**Kick-off: outdoor electricity meter socket**

Utilities and house electricians need a ringless, four-terminal meter socket for 200 A domestic services. It hangs on an outside wall, takes the utility's plug-in meter and joins supply to house. We plan 60,000 a year. It is a cheap, tendered product, so cost matters a great deal.

**Electrical**
- 200 A continuous, 120/240 V three-wire, rated 600 V. It must pass the UL 414 temperature test.
- Air gap of 12.7 mm or more from live metal to the box, the neutral or the other leg.
- Supply, load and neutral cables (in and out): 6 AWG to 350 kcmil, 17.3 mm over the strands, tightened to 28 N m. Earth wire: 14 to 2 AWG.

**Must fit**
- ANSI C12.7 meter: upright blades 19 x 2.4 mm, 73 mm apart across, rows 68 mm apart; flange 176.5 mm; dome up to 160 mm across, standing 100 mm out. Cover opening 166 mm or more.
- ANSI C12.7 small hub on top: 73 mm opening, four 1/4-20 screws on a 63.5 mm square.
- Two conduits from below, trade sizes 1-1/4 to 3. Side and back entry up to 2-1/2.

**Use**
- Rainproof to Type 3R, -30 to 55 °C, back at least 3.2 mm off the wall.
- The meter goes in by hand with 450 N at most; once home, it must bear a push of 334 N.
- The cover comes off without disturbing the meter, closes under one seal or an 8 mm padlock, and stays on with 300 N pulling it down.
- At most 600 high, 380 wide and 170 mm deep without meter and hub. One person hangs it: 10 kg at most.

**Making it**
We have machining, moulding, presswork, welding and painting in house. Castings, forgings, extrusions, springs, headed parts, rubber, plating and fasteners come from regular suppliers.

# The design

## What the brief loads

Four cases set the sizes.

- **Current:** 200 A through every contact and terminal.
- **Tightening:** 28 N m on a 16 mm screw gives 28 / (0.2 x 0.016) = 8.8 kN, trying to burst the terminal. The same torque tries to twist it off its support.
- **Meter:** up to 450 N going in, then 334 N on whatever stops it.
- **Cover:** 300 N downward, plus its own weight of about 2 kg.

## Choices that shape the box

| Question | Chosen | Rejected, and why |
|---|---|---|
| Enclosure | Folded body, with bottom wall and top cap welded in | One deep-drawn box. Trade size 3 locknuts at the two outer places reach 161 mm from the centre, and the wall ends at 163.5, so there is no room for drawn corner radii. |
| Cover | Loose, hooked at the top and latched at the bottom | Hinged at the top. The opening's lower edge swings on a radius of 344 mm; 100 mm out it has risen 15 mm, and a 160 mm dome leaves 3.5. |
| Cable terminal | Lay-in channel with a slide-in cap | Bored lug. A stiff 350 kcmil cable would have to be drawn back 38 mm and pushed in endways. |
| Terminal's place | Beside the contact, turned 45° | Under the contact, which would then cover the terminal screw. |
| Contact spring | Copper leaves backed by steel | Copper alone, which relaxes when it runs warm. |

The neutral runs up the middle. One insulating block stands on each side, carrying the supply and load contacts of one leg. The second block is the first turned half a turn, so one mould serves both. At 45° the upper cable channels lean in towards the hub. The lower ones lean in towards the middle of the bottom, so a cable from an outer conduit needs a bend.

## Gripping a blade

Each jaw is a 24 mm wide copper strip, 1.2 thick, with its sides folded in and down as two leaves. Two leaves carry 200 / (2 x 24 x 1.2) = 3.5 A/mm². The gap at rest is 1.6 mm, so a 2.4 mm blade spreads each leaf 0.4. A stainless clip presses the leaves from outside.

I estimate 88 N on each leaf. Eight leaves at a friction of 0.25 then need about 180 N to push the meter in, which must be tested.

A steel guide stands at the inner end of each jaw, 0.8 mm from the blade's edge. The guides keep the meter central up and down, so its flange lies inside the cover's rim.

One M6 screw from below clamps lug, jaw and guide to a tapped plate. It passes through a steel sleeve moulded into the block, so the joint doesn't rely on plastic that creeps.

## Holding 8.8 kN in a terminal

The lug is a 36 x 37 mm aluminium section with a 19 mm channel. The cap's tongues hook under its lips, so the screw can't spread the walls. The foot, 38 x 6 mm, carries 0.9 A/mm². I estimate about 130 MPa in the lug, against a yield of 240.

The block has a rib at each side of the foot. Without help from friction, the outer gusset takes 28 N m / 28 mm = 1.0 kN. I estimate 89 MPa at the rib's root, against 130 for the material. That is the joint to test first.

## Stopping the meter

The flange lands on two steel supports, 128.5 mm from the wall. Taken as a free-topped strip 46 x 2 mm and 120 high, each buckles at π²EI/4L² = 1.1 kN and sees 167 N. The middle wall bosses stand beside them to take this load.

## A cover that hangs on its latch

The cover's upturned top edge sits 3 mm up behind the cap's rain lip. At the bottom, a hasp from the bottom wall passes through a slot in the cover and carries its weight. The wall's front edge turns in as a 24 mm sill, because a plain edge there would sag and let the top slip out.

The latch turns on a shoulder rivet and drops its nose through the hasp. Its eye is 8.4 mm wide and then lies below the wall, where a seal or padlock stops it from coming back.

There is no gasket. Laps shed the rain, the hub sits over a 3.5 mm curb, and the bottom corners drain.

## Pieces, materials and processes

At 60,000 a year, I expect dies and a mould to pay for themselves, which the costing has to show.

| Piece | Material | Process and what it asks |
|---|---|---|
| Body, bottom wall, top cap, cover | Galvanised steel DX51D, 1.5 | Press dies; notched corners, inner bends of one thickness; powder coat with earthing faces masked |
| Base bracket, meter supports | Galvanised steel DX51D, 1.5 and 2 | Progressive die |
| Latch | Stainless 304, 1.5 | Progressive die |
| Latch rivet | Stainless 304 | Cold headed, set at assembly |
| Insulating blocks | PBT-GF30 V0 | Moulded over four sleeves; walls of about 3 mm, 1° draft |
| Spacer sleeves | Steel C10C | Cold headed |
| Jaws | Copper ETP, half hard | Strip formed on a multi-slide, tinned |
| Jaw springs | Stainless 301 | Strip formed on a multi-slide; inner bend 3.2 |
| Blade guides | Steel DC01 | Progressive die, zinc |
| Nut plates | Steel S235 | Sawn bar, tapped |
| Lugs, neutral, caps, earth lug | Aluminium 6061-T6 | Extruded, sawn, drilled, tinned; 0.3 mm play in the slides |

Bought: M16 terminal screws, M6 screws, nuts, conical washers, clinch nuts and studs, the latch's wave washer, and a polycarbonate blank with its label.

## Putting it together

1. Press the studs into the body, spot weld bottom wall and top cap to it, and coat it.
2. Stack guide, nut plate, spring, jaw and lug. Stand two stacks upside down on a gauge's blades, and screw the block to them while the gauge holds them square.
3. Press the clinch nuts into the bracket. Screw on the neutral, earth lug and blocks, then fit caps and terminal screws.
4. Bolt this interior and the meter supports on the body's studs.
5. Rivet the latch to the cover, lay the blank on the meter supports, hook the cover on and shut the latch.

## Check against the brief

| Target | Verdict |
|---|---|
| 600 x 380 x 170 mm | Met: 531 x 340.5 x 148.8, over the hub curb and the shut latch |
| 10 kg | Not shown: I estimate about 9.0, and 0.1 more for the blank, which leaves only 0.9. Add up the pieces at their thickest sheet, and weigh the first socket |
| 12.7 mm air gap | Met: 14, from a lug's foot to the neutral's cap |
| Rated 600 V | To be tested, once the creepage path over the blocks has been worked out |
| UL 414 temperature | To be tested; about 15 W lost at 200 A |
| Cables, 28 N m | Channel takes 17.3 mm; strength to be tested |
| Earth wire | Lug takes 14 to 2 AWG. Stranded 2 AWG, 7.4 mm, won't pass the 7 mm knockout and must share a conduit |
| Blades and opening | Met: jaws 73 apart, opening 167 |
| Small hub | Met: 73 mm opening, four tapped necks on the square |
| Meter push, 450 N going in, 334 N when home | Going in: to be tested. When home: supports hold; the back's give to be tested |
| Cover off over the meter | To be tested; I estimate it clears a straight dome of 163 mm but not 165 |
| 300 N on the cover | To be tested; estimated sag 0.45 mm of the 3 mm hook |
| Seal or 8 mm padlock | Met: 8.4 |
| Conduits | Met: two of trade size 3 in the outer places; sides and back take 2-1/2 |
| 3.2 mm off the wall | Met: the bosses are 5 mm high, which leaves 5 - 1.5 = 3.5 behind the top cap's rear flange. Bosses of 4.5 would leave 3.0 there, 0.2 too little |
| Type 3R | To be tested |
| -30 to 55 °C | Open: the rib's 130 MPa is a room-temperature value. Work out its strength at 55 °C, then tighten terminals at both extremes |
| Cheap | Not costed: pieces, tools and labour must be priced before release |

Trade-offs I accept:

- The three bottom knockouts are 107 mm apart, so two neighbours can't both take 108 mm locknuts.
- Side and back knockouts are each one size only.
- A lug cap is loose until its screw bites.
- A worn jaw means taking out its whole pole.

One thing I don't accept is an open hole: the upper jaws stay live with the meter out, and a hand that reaches them through the opening could mean a death. So every socket leaves with an insulating blank shut in behind the cover's rim in the meter's place. It is bought with a meter's 176.5 mm flange, 7 to 8 mm deep, for the 10 mm between supports and rim. The flange overlaps the opening by (176.5 - 167) / 2 = 4.75 mm all round, and still by about 3 at the top when it has sunk on to the rim, so it can't come out while the cover is shut.

A label inside the cover says that the blank goes back whenever the meter comes out, but nothing in the socket forces that. This danger stays open: we must ask the utilities whether their rules bind fitters to it, or whether the blank must be tethered to the box. Like the meter, the blank isn't drawn in the model.

design.py (build123d, millimetres) builds the pieces and their assembly, and ends with product, the parts list, where each made piece names the folder of its shop programs. Its other words: bodies: what moves as one, the first standing still; joins: how the copies of a body hold; joints: a tree, each at 0 in the pose drawn; after: joints that move first; holds_by: the pair that keeps a setting, or hand, or load; lifts_off: kept on by its weight, or free to be pulled out; stops: copies that meet at the end of a range; order: each copy with the way it comes from, and how far; show: about six seconds of the product at work; stands: false if it is held, hung or bolted down; mounted: what a wall, door or bench holds; comes_out: pulls right out; carries: the load of its use; yearly: how many are made in a year; spec: the ratings, loads, sizes and flows of such a product; turn: leaves its place by turning; tools: tool points with their payload.

FILE: design.py
"""Ringless 200 A four-terminal meter socket, Type 3R, lying on its back: +y is up when it hangs on the wall."""
from math import cos, pi, radians, sin, sqrt, tan

from build123d import *


# Enclosure
T, R = 1.5, 1.5                       # sheet, inner bend radius
BEND, RELIEF = T + R, T
WIDTH, HEIGHT, DEPTH = 330, 508, 127
METER_Y = 240
BOSS_D, BOSS_H, BOSS_HOLE = 14, 5, 7                # bosses hold the back off the wall
BOSSES = [(s * x, y) for s in (-1, 1) for x, y in ((140, 40), (96, METER_Y), (140, HEIGHT - 40))]      # the middle pair takes the meter's push and pull
FRONT = BOSS_H + DEPTH                # the cover lies here, on the sides
BOTTOM_H = DEPTH - 0.5
LAP, TAB_FROM, TAB_TO = 16, 8, DEPTH - 6              # spot-weld flanges and the sides' top tabs
BODY_L = HEIGHT - T - BEND
M6, M6_CLEAR, PAN_D, PAN_H, NUT_AF, NUT_H = 6, 6.6, 12, 4.6, 10, 5.2                # screws and nuts
STUD_L, CLINCH_D, CLINCH_H, CLINCH_HOLE, CLINCH_SHANK = 16, 11, 4, 8.7, 0.9         # self-clinching studs and nuts
WASHER_D, WASHER_T = 14, 1.5                          # DIN 6796 conical washers, drawn pressed flat

# Conduit knockouts: UL 414 trade sizes 3, 2-1/2, 2, 1-1/2 and 1-1/4
KNOCKOUTS = (91.3, 75.4, 62.7, 50.4, 44)
KO_PITCH, KO_Z = 107, 58.5                            # a trade size 3 locknut, 108 across, clears the weld flanges
KO_SHEAR, TIE_W, TIE_L = T - 0.05, 3, 3               # rings are sheared until they part between the ties, and not pressed back
EARTH_KO, EARTH_KO_AT = 7, (53.5, 13)
SIDE_KO, SIDE_KO_Y, KO_STEP = KNOCKOUTS[1], 66, 1     # one in each side
BACK_KOS = list(zip((0, 85, -85), KNOCKOUTS[1:]))     # three sizes side by side in the back
HASP_W, HASP_H, HASP_R = 26, 9, 3.5
HASP_SLOT_W, HASP_SLOT_H, HASP_SLOT_Z = 18.5, 4, 3.2
SILL = 24                                             # the cover hangs on the hasp, so the wall's front edge turns in as a beam
HASP_WINDOW, RIVET_WINDOW = (HASP_W + 4, 14.5), (9, 10)               # the hasp is cut out of the sill, which also clears the rivet's tail

# Cover: ANSI C12.7 ringless opening; the rim traps the meter's 176.5 flange
PLAY = 0.75
COVER_W, COVER_FROM, COVER_TO = WIDTH + 2 * BEND, -3.5, HEIGHT - 7
SKIRT, UPSTAND = 15, 14.5
OPENING, RIM_H, RIM_FOOT, RIM_TOP, RIM_R = 167, 6.5, 183, 179, 3
SLOT_W, SLOT_FROM, SLOT_TO = HASP_W + 2, -2, T        # the slot's bare edge hangs on the hasp and earths the cover

# Top cap: seat for an ANSI C12.7 small hub, which sits over an upturned curb on four 1/4-20 screws
CAP_W, CAP_H = COVER_W + 2 * (PLAY + T), DEPTH + UPSTAND + PLAY + T
CAP_LAP, LIP, CAP_SLANT, CORNER_GAP = 20, 10, 10, 0.25
HUB_D, HUB_Z, HUB_SCREWS = 73, 43.5, 63.5
HUB_CURB, HUB_THREAD, HUB_PITCH, HUB_NECK = 3.5, 6.35, 1.27, 1.7      # curb outside, tapped necks inside

# Latch, drawn flat about its rivet
PIVOT = (28, 4.5)
HEEL_R, HEEL_FROM, HEEL_ARC = 8, -100, 165
NOSE, NOSE_R, EYE_TOP, EYE_W = (-28.5, -5.5), 7, (-28, 2.5), 8.4
THROAT = [(-14, -6), (-12.5, 3), (-21.5, 6.5)]
THUMB_Y, THUMB_FROM, THUMB_TO, THUMB_X, THUMB_L, THUMB_R = 13, -33, -6.5, -27, 12.5, 2.5
DIMPLE_D, DIMPLE_H = 8.5, 0.4
RIVET_D, RIVET_HEAD, RIVET_HEAD_H, RIVET_RIM = 4, 6.5, 1.5, 0.4
WASHER_GAP, TAIL_D, UPSET_D, UPSET_H = 0.7, 3, 4.8, 1                 # wave washer's room and rivet's tail
PIVOT_HOLE, TAIL_HOLE = RIVET_D + 0.2, TAIL_D + 0.2
SILL_WINDOWS = [(0, *HASP_WINDOW), (PIVOT[0], *RIVET_WINDOW)]

# Jaws: ANSI C12.7 four-terminal meter, upright blades 19 x 2.4, 73 apart
JAW_X, JAW_Y, JAW_TOP = 73 / 2, 36, 114.5               # the lower row mirrors the upper; the guides hold rows of blades 68 apart within 0.8
JAW_T, JAW_R, JAW_L, JAW_H, MOUTH = 1.2, 1, 24, 37, 30
JAW_W = 15.5
JAW_GAP, LEAF_END = 1.6, 15                           # a blade spreads each leaf 0.4
PEG_D, PEG_H, PEG_Y, BOLT_HOLE = 3, 0.7, 8, 6.4       # two half shears keep the jaw square on its lug
GUIDE_T, GUIDE_W, GUIDE_H, GUIDE_FLARE, GUIDE_LIP, GUIDE_TAB = 2, 11, 30, 30, 5, 12
PLATE_W, PLATE_L, PLATE_T = 12, 20, 6                 # the jaw screw's nut
SPRING_T, SPRING_R, SPRING_WAIST, SPRING_TIP = 0.8, 3.2, 15, 4
SPRING_Z = JAW_T + GUIDE_T + PLATE_T
LEAD_W, LEAD_H = 4, 7                                 # cut corners lead the spring on to the leaves
SPRING_LEAN, SPRING_BITE = 17, 0.25                   # drawn this far into the leaves that it presses

# Lay-in lugs, UL 486B: 6 AWG to 350 kcmil (17.3 over the strands)
LUG_W, LUG_H, LUG_L, LUG_FLOOR, LUG_CHAMFER, CHANNEL, CHANNEL_R = 36, 37, 38, 7, 8, 19, 2.5
CAP_Z, CAP_T, CAP_NECK, CAP_TONGUE, TONGUE_T, HOOK, SLIDE_PLAY = 28, 16, 21, 25, 4, 0.7, 0.3
FOOT_T, FOOT_Z, FOOT_BACK, LUG_OUT, LUG_ANGLE, PEG_HOLE = 6, 28, 9, 49, 45, 3.2
SET_D, SET_L, SET_PITCH, TIP_CHAMFER = 16, 35, 2, 0.6
NEUTRAL_PORT = 27                                     # the bonding screw stands between the neutral's two caps
NEUTRAL_L = 2 * NEUTRAL_PORT + LUG_L
DOWEL_D, DOWEL_H, DOWEL_HOLE = 5, 0.9, 5.3            # half shears in the bracket take the neutral's tightening torque
DOWELS = [(0, -38), (0, 38)]

# Earth lug, UL 486A: 14 to 2 AWG
EARTH_W, EARTH_L, EARTH_H, EARTH_TANG, EARTH_TANG_T = 15, 11, 23, 15, 4.5
EARTH_WIRE, EARTH_WIRE_Z, EARTH_SCREW_L = 8, 9.5, 16
EARTH_AT, EARTH_PORT = (21, -81), -(EARTH_TANG + EARTH_L) / 2

# Base bracket and insulating blocks
BRACKET_W, BRACKET_L, BRACKET_H, BRACKET_TOP_W = 164, 180, 8.5, 110
BRACKET_Z = BOSS_H + T + BRACKET_H
STUDS = [(x, y) for x in (-68, 68) for y in (-13, 13)]
BLOCK_H = JAW_TOP - JAW_H - FOOT_T - BRACKET_Z
WALL, DRAFT, ROOT_R, CORNER_R, BLOCK_W, PAD_L, PAD_BACK = 3, 1, 1, 2, 27, LUG_OUT - LUG_W / 2 - 1, 17
RIB_H, RIB_L, RIB_T, RIB_R, GUSSET_L, GUSSET_PITCH = 4, 20, 4, 0.4, 8.5, 8
WELL_L, WELL_WALL, FIXINGS = 42, 2, [(0, -10), (0, 10)]
KEY_L, KEY_H, KEY_X, KEY_PLAY = 12, 3, -13, 0.25
SLEEVE_D, SLEEVE_FLANGE, SLEEVE_L = WASHER_D, 18, WALL + 1            # moulded-in sleeves carry the washers' rims, so no plastic lies in a screwed joint

# Meter supports: the meter's flange lands on their top edges
SUPPORT_X, SUPPORT_TOP, SUPPORT_T = 81.5, 128.5, 2
WING_Y, WING_ANGLE, WING_L, WING_ROOT, WING_TIP, WING_R = 25, 30, 27, 24, 14, 2
SUPPORT_L, SUPPORT_FOOT, FOOT_CORNER, SUPPORT_H = 46, 22, 8.5, SUPPORT_TOP - BOSS_H - 2 * T      # web and foot

UP, DOWN = (Align.CENTER, Align.CENTER, Align.MIN), (Align.CENTER, Align.CENTER, Align.MAX)


def polar(start, length, angle):
    return start[0] + length * cos(radians(angle)), start[1] + length * sin(radians(angle))


def both_sides(half):
    return [(-x, y) for x, y in reversed(half)] + half


def bent(middle, t=T, r=R):
    """Section of a bent sheet, from the corners of its middle line."""
    with BuildSketch() as section:
        with BuildLine():
            FilletPolyline(*middle, radius=r + t / 2)
        trace(line_width=t)
    return section.sketch


def emboss(d, h):
    Cone(d / 2, d / 2 + h, h, align=DOWN)
    with Locations((0, 0, T)):
        Cone(d / 2, d / 2 + h, h, align=DOWN, mode=Mode.SUBTRACT)


def half_shear(d, h, t=T):
    Cylinder(d / 2, h, align=DOWN)
    with Locations((0, 0, t)):
        Cylinder(d / 2, h, align=DOWN, mode=Mode.SUBTRACT)


def make_body():
    side = (WIDTH - T) / 2
    with BuildPart() as body:
        with BuildSketch(Plane.XZ):
            add(bent(both_sides([(side, T / 2), (side, DEPTH)])))
        extrude(amount=-BODY_L)
        with BuildSketch(Plane.XY.offset(TAB_FROM)):
            add(bent([(side, BODY_L - T), (side, HEIGHT - 1.5 * T), (WIDTH / 2 - LAP, HEIGHT - 1.5 * T)]))
            mirror(about=Plane.YZ)
        extrude(amount=TAB_TO - TAB_FROM)
        with Locations(*BOSSES):
            emboss(BOSS_D, BOSS_H)
            Hole(BOSS_HOLE / 2)
        with Locations(*[(x, METER_Y + y) for x, y in STUDS]):
            Hole(M6 / 2)
        with Locations(*[Location((s * WIDTH / 2, SIDE_KO_Y, KO_Z), (0, -90 * s, 0)) for s in (-1, 1)]):
            half_shear(SIDE_KO, KO_STEP)
        for x, d in BACK_KOS:
            with Locations((x, SIDE_KO_Y)):
                half_shear(d, KO_STEP)
    return body.part


def knockout(sizes, t):
    """Rings sheared out and back in turn. Each hangs on four ties, the middle disc on two, a lone disc on one."""
    with BuildPart() as rings:
        Cylinder(sizes[0] / 2 + TIE_L, t, align=UP)
        for i, d in enumerate(sizes):
            inner, outer = (0, -KO_SHEAR) if i % 2 else (-KO_SHEAR, 0)
            Hole(d / 2)
            with Locations((0, 0, inner)):
                Cylinder(d / 2, t, align=UP)
            with BuildSketch(Plane.XZ.offset(-TIE_W / 2)):
                Polygon((-TIE_L / 2, inner), (TIE_L / 2, outer), (TIE_L / 2, outer + t), (-TIE_L / 2, inner + t), align=None)
            ramp = extrude(amount=TIE_W, mode=Mode.PRIVATE)
            with PolarLocations(d / 2, 4 if d > sizes[-1] else min(2, len(sizes))):
                Box(TIE_L, TIE_W, 4 * t, mode=Mode.SUBTRACT)
                add(ramp)
    return rings.part


def add_knockouts(t=T):
    for sizes, places in ((KNOCKOUTS, [(x, KO_Z) for x in (-KO_PITCH, 0, KO_PITCH)]), ((EARTH_KO,), [EARTH_KO_AT])):
        rings = knockout(sizes, t)
        with Locations(*[(x, -z) for x, z in places]):
            Cylinder(sizes[0] / 2 + TIE_L, 4 * t, mode=Mode.SUBTRACT)
            add(rings)


def hasp():
    with BuildSketch() as tab:
        with Locations((0, -DEPTH)):
            RectangleRounded(HASP_W, 2 * HASP_H, HASP_R)
        with Locations((0, -DEPTH - HASP_SLOT_Z)):
            Rectangle(HASP_SLOT_W, HASP_SLOT_H, mode=Mode.SUBTRACT)
    return tab.sketch


def make_bottom_wall():
    """Outer face on z = 0; -y points to the cover."""
    side, front = WIDTH / 2 - T, T / 2 - BOTTOM_H
    with BuildPart() as wall:
        with BuildSketch(Plane.XZ.offset(T + BEND)):
            add(bent(both_sides([(side - T / 2, T / 2), (side - T / 2, LAP)])))
        extrude(amount=BOTTOM_H - T - 2 * BEND)
        with BuildSketch(Plane.YZ):
            add(bent([(front, SILL), (front, T / 2), (-1.5 * T, T / 2), (-1.5 * T, LAP)]))
        extrude(amount=side - BEND, both=True)
        for x, w, h in SILL_WINDOWS:
            with Locations((x, -BOTTOM_H)):
                Box(w, 2 * BEND, h, align=UP, mode=Mode.SUBTRACT)
        extrude(hasp(), T)
        add_knockouts()
    return wall.part


def cap_side():
    """Side flange from its bend on; it laps the ends of lip and back flange."""
    return [(-T, BEND), (CAP_H, BEND), (CAP_H, LIP), (CAP_H - BEND, LIP), (CAP_H - BEND - CAP_SLANT, CAP_LAP), (-T, CAP_LAP)]


def make_top_cap():
    """Outer face on z = 0; +y points to the rain lip, y = 0 is the body's back. The folded corners drain outside the walls."""
    side = (CAP_W - T) / 2
    with BuildPart() as cap:
        with BuildSketch(Plane.YZ):
            add(bent([(-T / 2, CAP_LAP), (-T / 2, T / 2), (CAP_H - T / 2, T / 2), (CAP_H - T / 2, LIP)]))
        extrude(amount=CAP_W / 2 - BEND, both=True)
        for y, height in ((-T / 2, CAP_LAP), (CAP_H - T / 2, LIP)):
            with Locations((0, y, BEND)):
                Box(CAP_W - 2 * (T + CORNER_GAP), T, height - BEND, align=UP)
        with BuildSketch(Plane.XZ.offset(-R)):
            add(bent(both_sides([(side, T / 2), (side, LIP)])))
        extrude(amount=R + BEND - CAP_H)
        with BuildSketch(Plane.YZ.offset(side), Plane.YZ.offset(-side)):
            Polygon(*cap_side(), align=None)
        extrude(amount=T / 2, both=True)
        with Locations((0, HUB_Z)):
            Cylinder((HUB_D + T) / 2, HUB_CURB, align=DOWN)
            Hole(HUB_D / 2)
            with GridLocations(HUB_SCREWS, HUB_SCREWS, 2, 2):
                Cylinder((HUB_THREAD + T) / 2, T + HUB_NECK, align=UP)
                Hole(HUB_THREAD / 2)
    return cap.part


def add_rim(inner_d):
    with Locations((0, METER_Y)):
        Cylinder(RIM_FOOT / 2 + 2 * RIM_R, 4 * T, mode=Mode.SUBTRACT)
    with BuildPart() as rim:
        with BuildSketch(Plane.XZ):
            add(bent([(RIM_FOOT / 2 + 2 * RIM_R, T / 2), (RIM_FOOT / 2, T / 2), (RIM_TOP / 2, RIM_H + T / 2), (inner_d / 2, RIM_H + T / 2)], r=RIM_R))
        revolve(axis=Axis.Z)
    add(Pos(0, METER_Y) * rim.part)


def make_cover():
    """Inner face on z = 0. The top edge turns up behind the rain lip; the bottom skirt laps the ends of the side skirts."""
    side, bottom, top = (COVER_W - T) / 2, COVER_FROM + T / 2, COVER_TO - T / 2
    with BuildPart() as cover:
        with BuildSketch(Plane.XZ.offset(-COVER_FROM - BEND)):
            add(bent(both_sides([(side, T / 2), (side, T - SKIRT)])))
        extrude(amount=COVER_FROM + 2 * BEND + RELIEF - COVER_TO)
        with BuildSketch(Plane.YZ):
            add(bent([(bottom, T - SKIRT), (bottom, T / 2), (top, T / 2), (top, UPSTAND)]))
        extrude(amount=COVER_W / 2 - BEND, both=True)
        with Locations((0, bottom, -R)):
            Box(COVER_W, T, SKIRT - BEND, align=DOWN)
        add_rim(OPENING)
        with Locations((0, (SLOT_FROM + SLOT_TO) / 2)):
            Box(SLOT_W, SLOT_TO - SLOT_FROM, 4 * T, mode=Mode.SUBTRACT)
        with Locations(PIVOT):
            Hole(TAIL_HOLE / 2)
    return cover.part


def latch_flat():
    with BuildSketch() as flat:
        with BuildLine():
            heel = CenterArc((0, 0), HEEL_R, HEEL_FROM, HEEL_ARC)
            nose = CenterArc(NOSE, NOSE_R, 180, 180)
            FilletPolyline(heel @ 0, *THROAT, nose @ 1, radius=T)
            ThreePointArc(nose @ 0, (NOSE[0] - NOSE_R, -NOSE[1] / 2), (THUMB_FROM, THUMB_Y))
            FilletPolyline((THUMB_FROM, THUMB_Y), (THUMB_X, THUMB_Y + THUMB_L), (THUMB_TO, THUMB_Y), radius=THUMB_R)
            Line((THUMB_TO, THUMB_Y), heel @ 1)
        make_face()
        SlotArc(Edge.make_line(NOSE, EYE_TOP), EYE_W, mode=Mode.SUBTRACT)       # eye for a seal or an 8 mm padlock
    return flat.sketch


def make_latch():
    allowance = pi / 2 * (R + 0.38 * T)
    flat = latch_flat()
    with BuildPart() as latch:
        for part in (0, 0.25, 0.5, 0.75, 1):            # the thumb tab tapers through its bend
            left, right = (x + (THUMB_X - x) * part * allowance / THUMB_L for x in (THUMB_FROM, THUMB_TO))
            with BuildSketch(Pos(left, THUMB_Y, BEND) * Rot(90 * part, 0, 0) * Plane.XZ.location):
                with Locations((0, -BEND)):
                    Rectangle(right - left, T, align=Align.MIN)
        loft()
        extrude(flat.split(Plane.XZ.offset(-THUMB_Y)), T, dir=(0, 0, 1))
        tab = extrude(flat.split(Plane.XZ.offset(-THUMB_Y - allowance), Keep.BOTTOM), T, dir=(0, 0, 1), mode=Mode.PRIVATE)
        add(Location((0, THUMB_Y + BEND, BEND - THUMB_Y - allowance), (90, 0, 0)) * tab)
        emboss(DIMPLE_D, DIMPLE_H)
        Hole(PIVOT_HOLE / 2)
    return latch.part


def rivet_line(upset):
    """Outline from the tail's end to the crown; the shoulder lies on z = 0."""
    top = WASHER_GAP + T
    plain_end = -T - UPSET_H * (UPSET_D / TAIL_D) ** 2
    tail = [(0, -T - UPSET_H), (UPSET_D / 2, -T - UPSET_H), (UPSET_D / 2, -T), (TAIL_D / 2, -T)] if upset else [(0, plain_end), (TAIL_D / 2, plain_end)]
    return [*tail, (TAIL_D / 2, 0), (RIVET_D / 2, 0), (RIVET_D / 2, top), (RIVET_HEAD / 2, top), (RIVET_HEAD / 2, top + RIVET_RIM), (0, top + RIVET_HEAD_H)]


def make_rivet(upset=True):
    *side, crown = rivet_line(upset)
    with BuildPart() as rivet:
        with BuildSketch(Plane.XZ):
            with BuildLine():
                Polyline(crown, *side)
                TangentArc(crown, side[-1], tangent=(1, 0))
            make_face()
        revolve(axis=Axis.Z)
    return rivet.part


def jaw_line():
    side, leaf = (JAW_W - JAW_T) / 2, (JAW_GAP + JAW_T) / 2
    apex = JAW_H - JAW_R - JAW_T + (JAW_R + JAW_T / 2) / tan(radians(MOUTH / 2))
    return both_sides([(side, JAW_T / 2), (side, apex), (leaf, apex - (side - leaf) / tan(radians(MOUTH))), (leaf, LEAF_END)])


def make_jaw():
    with BuildPart() as jaw:
        with BuildSketch(Plane.XZ):
            add(bent(jaw_line(), JAW_T, JAW_R))
        extrude(amount=JAW_L / 2, both=True)
        Cylinder(BOLT_HOLE / 2, 4 * JAW_T, mode=Mode.SUBTRACT)
        with Locations((0, -PEG_Y), (0, PEG_Y)):
            half_shear(PEG_D, PEG_H, JAW_T)
    return jaw.part


def spring_line():
    bulge = (SPRING_R + SPRING_T / 2) * (1 / cos(radians(SPRING_LEAN)) - 1)
    waist = (JAW_GAP / 2 + JAW_T + SPRING_T / 2 - SPRING_BITE - bulge, SPRING_WAIST + SPRING_T / 2)
    return both_sides([(waist[0] + SPRING_WAIST * tan(radians(SPRING_LEAN)), SPRING_T / 2), waist, polar(waist, SPRING_TIP, 90 - SPRING_LEAN)])


def make_jaw_spring():
    with BuildPart() as spring:
        with BuildSketch(Plane.XZ):
            add(bent(spring_line(), SPRING_T, SPRING_R))
        extrude(amount=JAW_L / 2, both=True)
        tip = spring_line()[-1][1]
        with BuildSketch(Plane.YZ):
            Polygon(*both_sides([(JAW_L / 2, 0), (JAW_L / 2, tip - LEAD_H), (JAW_L / 2 - 2 * LEAD_W, tip + LEAD_H)]), align=None)
        extrude(amount=JAW_W, both=True, mode=Mode.INTERSECT)
    return spring.part


def guide_line():
    end = (JAW_L + GUIDE_T) / 2 + SLIDE_PLAY
    return [polar((-end, GUIDE_H), GUIDE_LIP, 90 + GUIDE_FLARE), (-end, GUIDE_H), (-end, GUIDE_T / 2), (end, GUIDE_T / 2), (end, GUIDE_TAB)]


def make_blade_guide():
    """Leads the blade in and keeps the spring in the jaw."""
    with BuildPart() as guide:
        with BuildSketch(Plane.YZ):
            add(bent(guide_line(), GUIDE_T, GUIDE_T))
        extrude(amount=GUIDE_W / 2, both=True)
        Cylinder(BOLT_HOLE / 2, 4 * GUIDE_T, mode=Mode.SUBTRACT)
    return guide.part


def make_nut_plate():
    with BuildPart() as plate:
        Box(PLATE_W, PLATE_L, PLATE_T, align=UP)
        Hole(M6 / 2)
    return plate.part


def cap_section(play=0):
    """The tongues hook up under the lug's lips, so the screw can't spread its walls."""
    neck, tongue = CAP_NECK / 2 + play, CAP_TONGUE / 2 + play
    hook = TONGUE_T + HOOK * (tongue - CAP_NECK / 2) / (CAP_TONGUE / 2 - CAP_NECK / 2)
    root = TONGUE_T + HOOK * play / (CAP_TONGUE / 2 - CAP_NECK / 2)
    with BuildSketch() as section:
        Polygon(*both_sides([(tongue, -play), (tongue, hook), (neck, root), (neck, CAP_T)]), align=None)
    return section.sketch


def channel_section():
    with BuildSketch() as section:
        Rectangle(LUG_W, LUG_H, align=(Align.CENTER, Align.MIN))
        with Locations((0, LUG_FLOOR + LUG_H)):
            RectangleRounded(CHANNEL, 2 * LUG_H, CHANNEL_R, mode=Mode.SUBTRACT)
        with Locations((0, CAP_Z)):
            add(cap_section(SLIDE_PLAY), mode=Mode.SUBTRACT)
    return section.sketch


def lug_section():
    with BuildSketch() as section:
        add(channel_section())
        chamfer(section.vertices().group_by(Axis.Y)[0], LUG_CHAMFER)
        with Locations((-LUG_W / 2, FOOT_Z)):
            Rectangle(LUG_OUT + FOOT_BACK - LUG_W / 2, FOOT_T, align=(Align.MAX, Align.MIN))
    return section.sketch


PEG_HOLES = [polar((-LUG_OUT, 0), way * PEG_Y, s * (90 - LUG_ANGLE)) for s in (-1, 1) for way in (-1, 1)]      # a pair for each hand


def make_lug():
    with BuildPart() as lug:
        extrude(Plane.XZ * lug_section(), LUG_L / 2, both=True)
        with Locations((-LUG_OUT, 0)):
            Hole(BOLT_HOLE / 2)
        with Locations(*PEG_HOLES):
            Hole(PEG_HOLE / 2)
    return lug.part


def make_neutral():
    with BuildPart() as neutral:
        extrude(Plane.XZ * channel_section(), NEUTRAL_L / 2, both=True)
        Hole(M6_CLEAR / 2)
        with Locations(*DOWELS):
            Hole(DOWEL_HOLE / 2)
    return neutral.part


def make_lug_cap():
    with BuildPart() as cap:
        extrude(Plane.XZ * cap_section(), LUG_L / 2, both=True)
        Hole(SET_D / 2)
    return cap.part


def earth_section():
    with BuildSketch() as section:
        Rectangle(EARTH_TANG, EARTH_TANG_T, align=(Align.CENTER, Align.MIN))
        with Locations((EARTH_PORT, 0)):
            Rectangle(EARTH_L, EARTH_H, align=(Align.CENTER, Align.MIN))
    return section.sketch


def make_earth_lug():
    with BuildPart() as lug:
        extrude(Plane.YZ * earth_section(), EARTH_W / 2, both=True)
        Hole(M6_CLEAR / 2)
        with Locations(Location((0, EARTH_PORT, EARTH_WIRE_Z), (90, 0, 0))):
            Hole(EARTH_WIRE / 2)
        with Locations((0, EARTH_PORT, EARTH_H)):
            Cylinder(M6 / 2, EARTH_H - EARTH_WIRE_Z, align=DOWN, mode=Mode.SUBTRACT)
    return lug.part


SEATS = [Location((0, s * JAW_Y), s * LUG_ANGLE) for s in (-1, 1)]
SEAT_W = LUG_L + 2 * KEY_PLAY
SLEEVE_SEATS = [*[Location((0, s * JAW_Y, BLOCK_H), (180, 0, 0)) for s in (-1, 1)], *[Pos(*at) for at in FIXINGS]]


def block_plan():
    with BuildSketch() as plan:
        with Locations(*SEATS), Locations(((PAD_L - PAD_BACK) / 2, 0)):
            Rectangle(PAD_L + PAD_BACK, SEAT_W + 2 * (GUSSET_L + CORNER_R))
        Rectangle(4 * BLOCK_W, WELL_L, mode=Mode.SUBTRACT)
        Rectangle(BLOCK_W, 2 * JAW_Y)
        split(bisect_by=Plane.YZ.offset(-BLOCK_W / 2))
    return plan.sketch


def block_hollows():
    """The two pockets under the jaw seats."""
    with BuildPart() as hollows:
        with BuildSketch(Plane.XY.offset(BLOCK_H - WALL)) as roof:
            add(block_plan())
            offset(amount=-WALL, kind=Kind.INTERSECTION)
            Rectangle(4 * BLOCK_W, WELL_L + 2 * WALL, mode=Mode.SUBTRACT)
            fillet(roof.vertices(), CORNER_R)
        extrude(amount=WALL - BLOCK_H, taper=-DRAFT)
        fillet(hollows.edges().group_by(Axis.Z)[-1], ROOT_R)
    return hollows.part


def make_block():
    with BuildPart() as block:
        with BuildSketch(Plane.XY.offset(BLOCK_H)) as top:
            add(block_plan())
            fillet(top.vertices(), CORNER_R)
        extrude(amount=-BLOCK_H, taper=-DRAFT)
        add(block_hollows(), mode=Mode.SUBTRACT)
        with BuildSketch(Plane.XY.offset(BLOCK_H)):     # well for the fixing screws
            RectangleRounded(BLOCK_W - 2 * WELL_WALL, WELL_L, WALL)
        extrude(amount=WALL - BLOCK_H, taper=DRAFT, mode=Mode.SUBTRACT)
        fillet(block.edges().filter_by_position(Axis.Z, WALL - 0.1, WALL + 0.1), ROOT_R)
        with BuildSketch(Plane.XY.offset(BLOCK_H)):     # a rib on two gussets at each side of a lug's foot takes the tightening torque
            with Locations(*SEATS), Locations((PAD_L - RIB_L / 2, 0)), GridLocations(0, SEAT_W + RIB_T, 1, 2):
                Rectangle(RIB_L, RIB_T)
            with Locations(*SEATS), Locations((PAD_L - (RIB_T + GUSSET_PITCH) / 2, 0)), GridLocations(GUSSET_PITCH, SEAT_W + GUSSET_L, 2, 2):
                Rectangle(RIB_T, GUSSET_L)
        extrude(amount=RIB_H, taper=DRAFT)
        roots = block.edges().filter_by_position(Axis.Z, BLOCK_H - 0.1, BLOCK_H + 0.1)
        fillet(roots.filter_by(lambda edge: abs(edge.length - RIB_L) < 0.01), RIB_R)
        with Locations((KEY_X, 0)), GridLocations(0, 2 * JAW_Y, 1, 2):      # keys into the bracket
            Box(WELL_WALL, KEY_L, KEY_H, align=DOWN)
        with Locations(*FIXINGS, *SEATS):
            Hole(SLEEVE_D / 2)
    return block.part


def make_sleeve():
    with BuildPart() as sleeve:
        Cylinder(SLEEVE_D / 2, SLEEVE_L, align=UP)
        with Locations((0, 0, WALL)):
            Cylinder(SLEEVE_FLANGE / 2, SLEEVE_L - WALL, align=UP)
        Hole(BOLT_HOLE / 2)
    return sleeve.part


CLINCH_NUTS = [*[(s * (JAW_X + x), y) for s in (-1, 1) for x, y in FIXINGS], (0, 0), EARTH_AT]
KEY_SLOTS = [(s * (JAW_X + KEY_X), y) for s in (-1, 1) for y in (-JAW_Y, JAW_Y)]


def bracket_line():
    return both_sides([((BRACKET_TOP_W - T) / 2, T / 2), ((BRACKET_TOP_W - T) / 2, 1.5 * T - BRACKET_H), (BRACKET_W / 2, 1.5 * T - BRACKET_H)])


def make_bracket():
    """The underside of its top lies on z = 0."""
    with BuildPart() as bracket:
        with BuildSketch(Plane.XZ):
            add(bent(bracket_line()))
        extrude(amount=BRACKET_L / 2, both=True)
        with Locations(*CLINCH_NUTS):
            Hole(CLINCH_HOLE / 2)
        with Locations(*STUDS):
            Hole(M6_CLEAR / 2)
        with Locations(*KEY_SLOTS):
            Box(WELL_WALL + 2 * KEY_PLAY, KEY_L + 2 * KEY_PLAY, 4 * T, mode=Mode.SUBTRACT)
        with Locations(*[Location((x, y, T), (180, 0, 0)) for x, y in DOWELS]):
            half_shear(DOWEL_D, DOWEL_H)
    return bracket.part


WING_SETBACK = 1.5 * SUPPORT_T * tan(radians(WING_ANGLE / 2))


def wing_line(length=WING_L):
    corner = (WING_Y, -SUPPORT_T / 2)
    return [(x, y) for y, x in both_sides([corner, polar(corner, length, -WING_ANGLE)])]


def wing_tip():
    """The flat of a wing, from its bend outward; its top edge lies on y = 0."""
    length = WING_L - WING_SETBACK
    with BuildSketch() as wing:
        Polygon((0, 0), (0, -WING_ROOT), (length, -WING_TIP), (length, 0), align=None)
        fillet(wing.vertices().group_by(Axis.X)[-1], WING_R)
    return wing.sketch


def make_support():
    """The web's outer face lies on x = 0."""
    t, head = SUPPORT_T, wing_line(WING_SETBACK + 0.01)
    with BuildPart() as support:
        with BuildSketch(Plane.XY.offset(SUPPORT_H)):
            add(bent(head, t, t))
        extrude(amount=-WING_ROOT)
        way = polar((0, 0), 1, 90 + WING_ANGLE)
        flat = Plane((*head[-1], SUPPORT_H), x_dir=way, z_dir=(way[1], -way[0], 0))
        wing = extrude(flat * wing_tip(), t / 2, both=True)
        mirror(wing, about=Plane.XZ)
        with BuildSketch(Plane.XZ):
            add(bent([(-t / 2, SUPPORT_H), (-t / 2, t / 2), (-SUPPORT_FOOT, t / 2)], t, t))
        extrude(amount=SUPPORT_L / 2, both=True)
        chamfer(support.edges().filter_by(Axis.Z).group_by(Axis.X)[0], FOOT_CORNER)      # to pass the blocks
        with Locations(*[(x - SUPPORT_X, y) for x, y in STUDS if x > 0]):
            Cylinder(M6_CLEAR / 2, 4 * t, mode=Mode.SUBTRACT)
    return support.part


def make_ring(bore, d, t):
    with BuildPart() as ring:
        Cylinder(d / 2, t, align=UP)
        Hole(bore / 2)
    return ring.part


def make_stud():
    with BuildPart() as stud:
        Cylinder(M6 / 2, STUD_L, align=UP)
        chamfer(stud.edges().sort_by(Axis.Z)[-1], TIP_CHAMFER)
    return stud.part


def make_nut():
    with BuildPart() as nut:
        with BuildSketch():
            RegularPolygon(NUT_AF / 2, 6, major_radius=False)
        extrude(amount=NUT_H)
        Hole(M6 / 2)
    return nut.part


def make_clinch_nut():
    with BuildPart() as nut:
        Cylinder(CLINCH_D / 2, CLINCH_H, align=UP)
        Cylinder(CLINCH_HOLE / 2, CLINCH_SHANK, align=DOWN)
        Hole(M6 / 2)
    return nut.part


def make_pan_screw(length):
    with BuildPart() as screw:
        Cylinder(M6 / 2, length, align=DOWN)
        chamfer(screw.edges().sort_by(Axis.Z)[0], TIP_CHAMFER)
        Cylinder(PAN_D / 2, PAN_H, align=UP)
        fillet(screw.edges().sort_by(Axis.Z)[-1], PAN_H / 2)
        with Locations((0, 0, PAN_H)), PolarLocations(0, 2, angular_range=180):
            Box(M6, M6 / 5, PAN_H, mode=Mode.SUBTRACT)
    return screw.part


def make_set_screw(d, length):
    with BuildPart() as screw:
        Cylinder(d / 2, length, align=DOWN)
        chamfer(screw.edges().sort_by(Axis.Z)[0], TIP_CHAMFER)
        with BuildSketch():
            RegularPolygon(d / 4, 6, major_radius=False)
        extrude(amount=-0.4 * d, mode=Mode.SUBTRACT)
    return screw.part


def seated(d, width, r):
    """Height of a set screw's tip over the floor of a channel with round corners, when it is run down."""
    return max(r - sqrt(r ** 2 - ((d - width) / 2 + r - back) ** 2) - TIP_CHAMFER + back for back in (0, TIP_CHAMFER))


CENTRE = Pos(0, METER_Y, BRACKET_Z)
HANDS = [CENTRE * Rot(0, 0, a) for a in (0, 180)]
BLOCKS = [hand * Pos(JAW_X, 0) for hand in HANDS]
JAWS = [block * Location((0, s * JAW_Y, BLOCK_H + FOOT_T), 90 - 90 * s) for block in BLOCKS for s in (-1, 1)]
LUGS = [block * seat * Pos(LUG_OUT, 0, BLOCK_H - FOOT_Z) for block in BLOCKS for seat in SEATS]
PORTS = LUGS + [CENTRE * Location((0, s * NEUTRAL_PORT), 90 - 90 * s) for s in (-1, 1)]
EARTH = CENTRE * Pos(*EARTH_AT)
RIVET = Pos(*PIVOT, FRONT + T)
SLEEVES = [block * seat for seats in (SLEEVE_SEATS[:2], SLEEVE_SEATS[2:]) for block in BLOCKS for seat in seats]
WASHERS = [*[place * Pos(0, 0, SLEEVE_L) for place in SLEEVES], EARTH * Pos(0, 0, EARTH_TANG_T), CENTRE * Pos(0, 0, LUG_FLOOR),
           *[Pos(x, METER_Y + y, BOSS_H + 2 * T + SUPPORT_T) for x, y in STUDS]]
HEADS = [place * Pos(0, 0, WASHER_T) for place in WASHERS]

if __name__ == "__main__":
    jaw, spring, guide, lug, cap = make_jaw(), make_jaw_spring(), make_blade_guide(), make_lug(), make_lug_cap()
    block, support, plate, stud, nut, clinch_nut = make_block(), make_support(), make_nut_plate(), make_stud(), make_nut(), make_clinch_nut()
    screw, bolt, set_screw = make_pan_screw(12), make_pan_screw(20), make_set_screw(SET_D, SET_L)
    sleeve, washer = make_sleeve(), make_ring(BOLT_HOLE, WASHER_D, WASHER_T)
    assembly = Compound(children=[
        Pos(0, 0, BOSS_H) * make_body(),  # Body-1
        Location((0, 0, BOSS_H), (-90, 0, 0)) * make_bottom_wall(),  # Bottom wall-1
        Location((0, HEIGHT, BOSS_H), (90, 0, 0)) * make_top_cap(),  # Top cap-1
        Pos(0, 0, FRONT) * make_cover(),  # Cover-1
        RIVET * Pos(0, 0, WASHER_GAP + DIMPLE_H) * make_latch(),  # Latch-1
        RIVET * make_rivet(),  # Latch rivet-1
        RIVET * make_ring(4.3, 9, 0.5),  # Wave washer-1
        CENTRE * Pos(0, 0, -T) * make_bracket(),  # Base bracket-1
        *[CENTRE * Location((x, y, -T), (180, 0, 0)) * clinch_nut for x, y in CLINCH_NUTS],  # Clinch nut
        *[Pos(x, METER_Y + y, BOSS_H) * stud for x, y in STUDS],  # Stud
        *[place * nut for place in HEADS[10:]],  # Nut
        *[hand * Pos(SUPPORT_X, 0, T - BRACKET_H) * support for hand in HANDS],  # Meter support
        *[place * block for place in BLOCKS],  # Insulating block
        *[place * jaw for place in JAWS],  # Jaw
        *[place * Pos(0, 0, SPRING_Z) * spring for place in JAWS],  # Jaw spring
        *[place * Pos(0, 0, JAW_T) * guide for place in JAWS],  # Blade guide
        *[place * Pos(0, 0, JAW_T + GUIDE_T) * plate for place in JAWS],  # Nut plate
        *[place * lug for place in LUGS],  # Lug
        *[place * sleeve for place in SLEEVES],  # Spacer sleeve
        *[place * washer for place in WASHERS],  # Conical washer
        *[place * bolt for place in HEADS[:4]],  # Jaw screw
        CENTRE * make_neutral(),  # Neutral connector-1
        *[place * Pos(0, 0, CAP_Z) * cap for place in PORTS],  # Lug cap
        *[place * Pos(0, 0, LUG_FLOOR + seated(SET_D, CHANNEL, CHANNEL_R) + SET_L) * set_screw for place in PORTS],  # Terminal screw
        EARTH * make_earth_lug(),  # Earth lug-1
        EARTH * Pos(0, EARTH_PORT, EARTH_WIRE_Z - EARTH_WIRE / 2 + seated(M6, EARTH_WIRE, EARTH_WIRE / 2) + EARTH_SCREW_L) * make_set_screw(M6, EARTH_SCREW_L),  # Earth screw-1
        HEADS[9] * make_pan_screw(16),  # Bonding screw-1
        *[place * screw for place in HEADS[4:9]],  # Base screw
    ])


def copies(name, *numbers):
    return [f"{name}-{n}" for n in numbers]


def put(names, way, travel):
    return {"put": names, "from": list(way), "travel": travel}


def terminal(n):
    outward = JAWS[n - 1].y_axis.direction
    return {"group": f"terminal {n}", "steps": [
        {"put": [f"Blade guide-{n}"]}, put([f"Nut plate-{n}"], ABOVE, 35), put([f"Jaw spring-{n}"], ABOVE, 35), put([f"Jaw-{n}"], outward, 30), put([f"Lug-{n}"], BELOW, 20)]}


def pole(n):
    """Built upside down: the terminals stand on the blades of a gauge, which holds them square and to size while their screws are tightened."""
    pair = (2 * n - 1, 2 * n)
    return {"group": f"pole {n}", "steps": [
        {"put": copies("Spacer sleeve", *pair, *[4 + k for k in pair])}, put([f"Insulating block-{n}"], ABOVE, 60),
        *[step for k in pair for step in (terminal(k), put([f"@terminal {k}"], ABOVE, 30), put([f"Conical washer-{k}"], BELOW, 65), put([f"Jaw screw-{k}"], BELOW, 80))]]}


def made(folder, material, finish, **more):
    return {"folder": folder, "material": material, "finish": finish, **more}


ABOVE, BELOW = (0, 0, 1), (0, 0, -1)
GALVANISED, GREY, CONDUCTOR = "galvanised steel DX51D", "#d2d9d8 paint", "aluminium 6061-T6"
FOUR, SIX = range(1, 5), range(1, 7)
CAP_WAYS = [port.y_axis.direction * way for port, way in zip(PORTS, (-1, 1, -1, 1, 1, 1))]
COVER_HINGE, COVER_LIFT, COVER_TILT, COVER_SLIDE = [0, COVER_TO - BEND, FRONT + BEND], -11, -30, 440
LATCH_SHUT, LATCH_FREE, LATCH_OVER = 25, -60, -285
CAP_SLIDE, SLACK, SCREW_OUT = LUG_L + 4, 4 * 360, 19 * 360

product = {
    "name": "Ringless 200 A meter socket, outdoor",
    "yearly": 60000,
    "pieces": {
        "Body": made("body", GALVANISED, GREY),
        "Bottom wall": made("bottom_wall", GALVANISED, GREY),
        "Top cap": made("top_cap", GALVANISED, GREY),
        "Cover": made("cover", GALVANISED, GREY),
        "Latch": made("latch", "stainless steel 304", "stainless steel"),
        "Latch rivet": made("latch_rivet", "stainless steel 304", "stainless steel", set=True),
        "Base bracket": made("base_bracket", GALVANISED, "zinc steel"),
        "Meter support": made("meter_support", GALVANISED, "zinc steel"),
        "Insulating block": made("insulating_block", "PBT-GF30 V0", "black plastic"),
        "Spacer sleeve": made("spacer_sleeve", "cold-heading steel C10C", "zinc steel"),
        "Jaw": made("jaw", "copper ETP", "tin"),      # half-hard strip, whose leaves spring
        "Jaw spring": made("jaw_spring", "stainless spring steel 301", "stainless steel", flexible=True),
        "Blade guide": made("blade_guide", "steel DC01", "zinc steel"),
        "Nut plate": made("nut_plate", "mild steel S235", "zinc steel"),
        "Lug": made("lug", CONDUCTOR, "tin"),
        "Neutral connector": made("neutral_connector", CONDUCTOR, "tin"),
        "Lug cap": made("lug_cap", CONDUCTOR, "tin"),
        "Earth lug": made("earth_lug", CONDUCTOR, "tin"),
        "Wave washer": {"bought": "DIN137 M4", "finish": "stainless steel"},
        "Conical washer": {"bought": "DIN 6796 conical spring washer M6", "material": "spring steel", "finish": "zinc steel", "grams": 1.4},
        "Jaw screw": {"bought": "ISO7045 M6x20", "finish": "zinc steel"},
        "Terminal screw": {"bought": "ISO4026 M16x35", "finish": "zinc steel"},
        "Earth screw": {"bought": "ISO4026 M6x16", "finish": "zinc steel"},
        "Bonding screw": {"bought": "ISO7045 M6x16", "finish": "green paint"},
        "Base screw": {"bought": "ISO7045 M6x12", "finish": "zinc steel"},
        "Clinch nut": {"bought": "CLINCH M6", "finish": "zinc steel"},
        "Stud": {"bought": "STUD M6x16", "finish": "zinc steel"},
        "Nut": {"bought": "ISO4032 M6", "finish": "zinc steel"},
    },
    "bodies": {"box": ["Body-1"], "cover": ["Cover-1", "Latch rivet-1", "Wave washer-1"], "latch": ["Latch-1"],
               "earth screw": ["Earth screw-1"], **{f"cap {n}": [f"Lug cap-{n}"] for n in SIX}, **{f"screw {n}": [f"Terminal screw-{n}"] for n in SIX}},
    "joins": [["Bottom wall-1", "Body-1", "weld"], ["Top cap-1", "Body-1", "weld"],      # spot welds
              ["Latch rivet-1", "Cover-1", "stake"], *[[f"Jaw spring-{n}", f"Jaw-{n}", "clamp"] for n in FOUR],
              *[[f"Insulating block-{n // 2 % 2 + 1}", f"Spacer sleeve-{n + 1}", "overmould"] for n in range(8)],
              *[[f"Stud-{n}", "Body-1", "press"] for n in FOUR], *[[f"Clinch nut-{n}", "Base bracket-1", "press"] for n in SIX]],      # self-clinching
    "joints": [
        # the cover has no hinge or track: a hand swings it out while drawing it 6 down from under the rain lip, then lifts it over the meter; only with no meter can it slide on
        {"name": "cover", "type": "turn-slide", "on": "box", "moves": "cover", "at": COVER_HINGE, "axis": [0, -1, 0], "about": [1, 0, 0],
         "range": {"turn": [COVER_TILT, 0], "slide": [0, COVER_SLIDE]}, "after": {"latch": LATCH_FREE, "cover.turn": COVER_LIFT}, "lifts_off": True, "holds_by": "hand"},
        {"name": "latch", "type": "hinge", "on": "cover", "moves": "latch", "at": list(RIVET.position), "axis": ABOVE,
         "range": [LATCH_OVER, LATCH_SHUT], "holds_by": ["Wave washer-1", "Latch-1"]},
        # once its screw is slack, a cap slides out of its grooves and is lifted away, for the cable to be laid in
        *[{"name": f"cap {n}", "type": "slide", "on": "box", "moves": f"cap {n}", "at": list(PORTS[n - 1].position), "axis": list(CAP_WAYS[n - 1]),
           "range": [0, CAP_SLIDE], "after": {f"screw {n}": SLACK}, "comes_out": True} for n in SIX],
        *[{"name": f"screw {n}", "type": "screw", "on": f"cap {n}", "moves": f"screw {n}", "at": list(PORTS[n - 1].position), "axis": ABOVE,
           "pitch": SET_PITCH, "range": [0, SCREW_OUT], "comes_out": True} for n in SIX],
        {"name": "earth screw", "type": "screw", "on": "box", "moves": "earth screw", "at": list((EARTH * Pos(0, EARTH_PORT)).position), "axis": ABOVE,
         "pitch": 1, "range": [0, SCREW_OUT], "comes_out": True}],
    "stops": [{"joint": "latch", "at": LATCH_SHUT, "between": ["Latch-1", "Bottom wall-1"]},
              {"joint": "cover.turn", "at": 0, "between": ["Cover-1", "Body-1"]}, {"joint": "cover.turn", "at": COVER_TILT, "between": ["Cover-1", "Top cap-1"]}],
    "order": [
        {"put": ["Body-1"]}, put(copies("Stud", *FOUR), BELOW, 15), put(["Bottom wall-1"], (0, -1, 0), 25), put(["Top cap-1"], (0, 1, 0), 30),
        {"group": "interior", "steps": [
            {"put": ["Base bracket-1"]}, put(copies("Clinch nut", *SIX), BELOW, 10), put(["Neutral connector-1", "Earth lug-1"], ABOVE, 40),
            put(copies("Conical washer", 9, 10), ABOVE, 45), put(["Base screw-5", "Bonding screw-1", "Earth screw-1"], ABOVE, 55),
            pole(1), put(["@pole 1"], ABOVE, 45), pole(2), put(["@pole 2"], ABOVE, 45),
            put(copies("Conical washer", 5, 6, 7, 8), ABOVE, 110), put(copies("Base screw", *FOUR), ABOVE, 110),
            *[put([f"Lug cap-{n}"], CAP_WAYS[n - 1], CAP_SLIDE) for n in SIX], put(copies("Terminal screw", *SIX), ABOVE, 90)]},
        put(["@interior"], ABOVE, 140), put(copies("Meter support", 1, 2), ABOVE, 140),
        put(copies("Conical washer", 11, 12, 13, 14), ABOVE, 140), put(copies("Nut", *FOUR), ABOVE, 140),
        {"group": "cover", "steps": [{"put": ["Cover-1"]}, put(["Wave washer-1"], ABOVE, 10), put(["Latch-1"], ABOVE, 10), put(["Latch rivet-1"], ABOVE, 15)]},
        # the latch stands open while the cover is hooked on, and is shut last
        {"put": ["@cover"], "turn": {"at": COVER_HINGE, "axis": [1, 0, 0], "angle": -8}, "path": [[0, -25, 0], [0, 0, 40]]}],
    "show": [{"move": {"latch": LATCH_FREE}, "seconds": 0.7}, {"move": {"cover.turn": COVER_LIFT}, "seconds": 0.6}, {"move": {"cover.slide": 420}, "seconds": 1},
             {"move": {f"screw {n}": SLACK for n in SIX}, "seconds": 0.5}, {"move": {f"cap {n}": 20 for n in SIX}, "seconds": 0.4},
             {"move": {f"cap {n}": 0 for n in SIX}, "seconds": 0.4}, {"move": {f"screw {n}": 0 for n in SIX}, "seconds": 0.5},
             {"move": {"cover.slide": 0}, "seconds": 1}, {"move": {"cover.turn": 0}, "seconds": 0.6}, {"move": {"latch": LATCH_SHUT}, "seconds": 0.7}],
    "stands": False, "mounted": ["Body-1"],
    "carries": [{"on": copies("Jaw", *FOUR), "newtons": 450}, {"on": copies("Meter support", 1, 2), "newtons": 334}],      # the meter is pushed home
    "spec": {"volts": 600, "amps": 200, "hz": 60, "ka": 10, "watts_lost": 15,      # rated; the usual service is 120/240 V
             "ip": "IP14", "use": "outdoor", "celsius": [-30, 55],      # Type 3R, and only with meter and hub fitted
             "loads": [{"joint": "screw 2", "newton_metres": 28}, {"on": "Jaw-2", "newtons": 133, "way": ABOVE}],      # a terminal is tightened; the meter is pulled
             "size": [CAP_W, 520, BOSS_H + CAP_H], "grams": 9000,
             "mates": [*[[jaw, "socket meter blade 19 x 2.4"] for jaw in copies("Jaw", *FOUR)], ["Cover-1", "ANSI C12.7 ringless meter"],
                       ["Top cap-1", "ANSI C12.7 small hub"], ["Bottom wall-1", "conduit, trade size 1-1/4 to 3"]],
             "swap": {"pull": ABOVE, "grip": "Cover-1", "release": "latch", "live": True, "tools": False}},      # what is swapped is the meter behind the cover
}
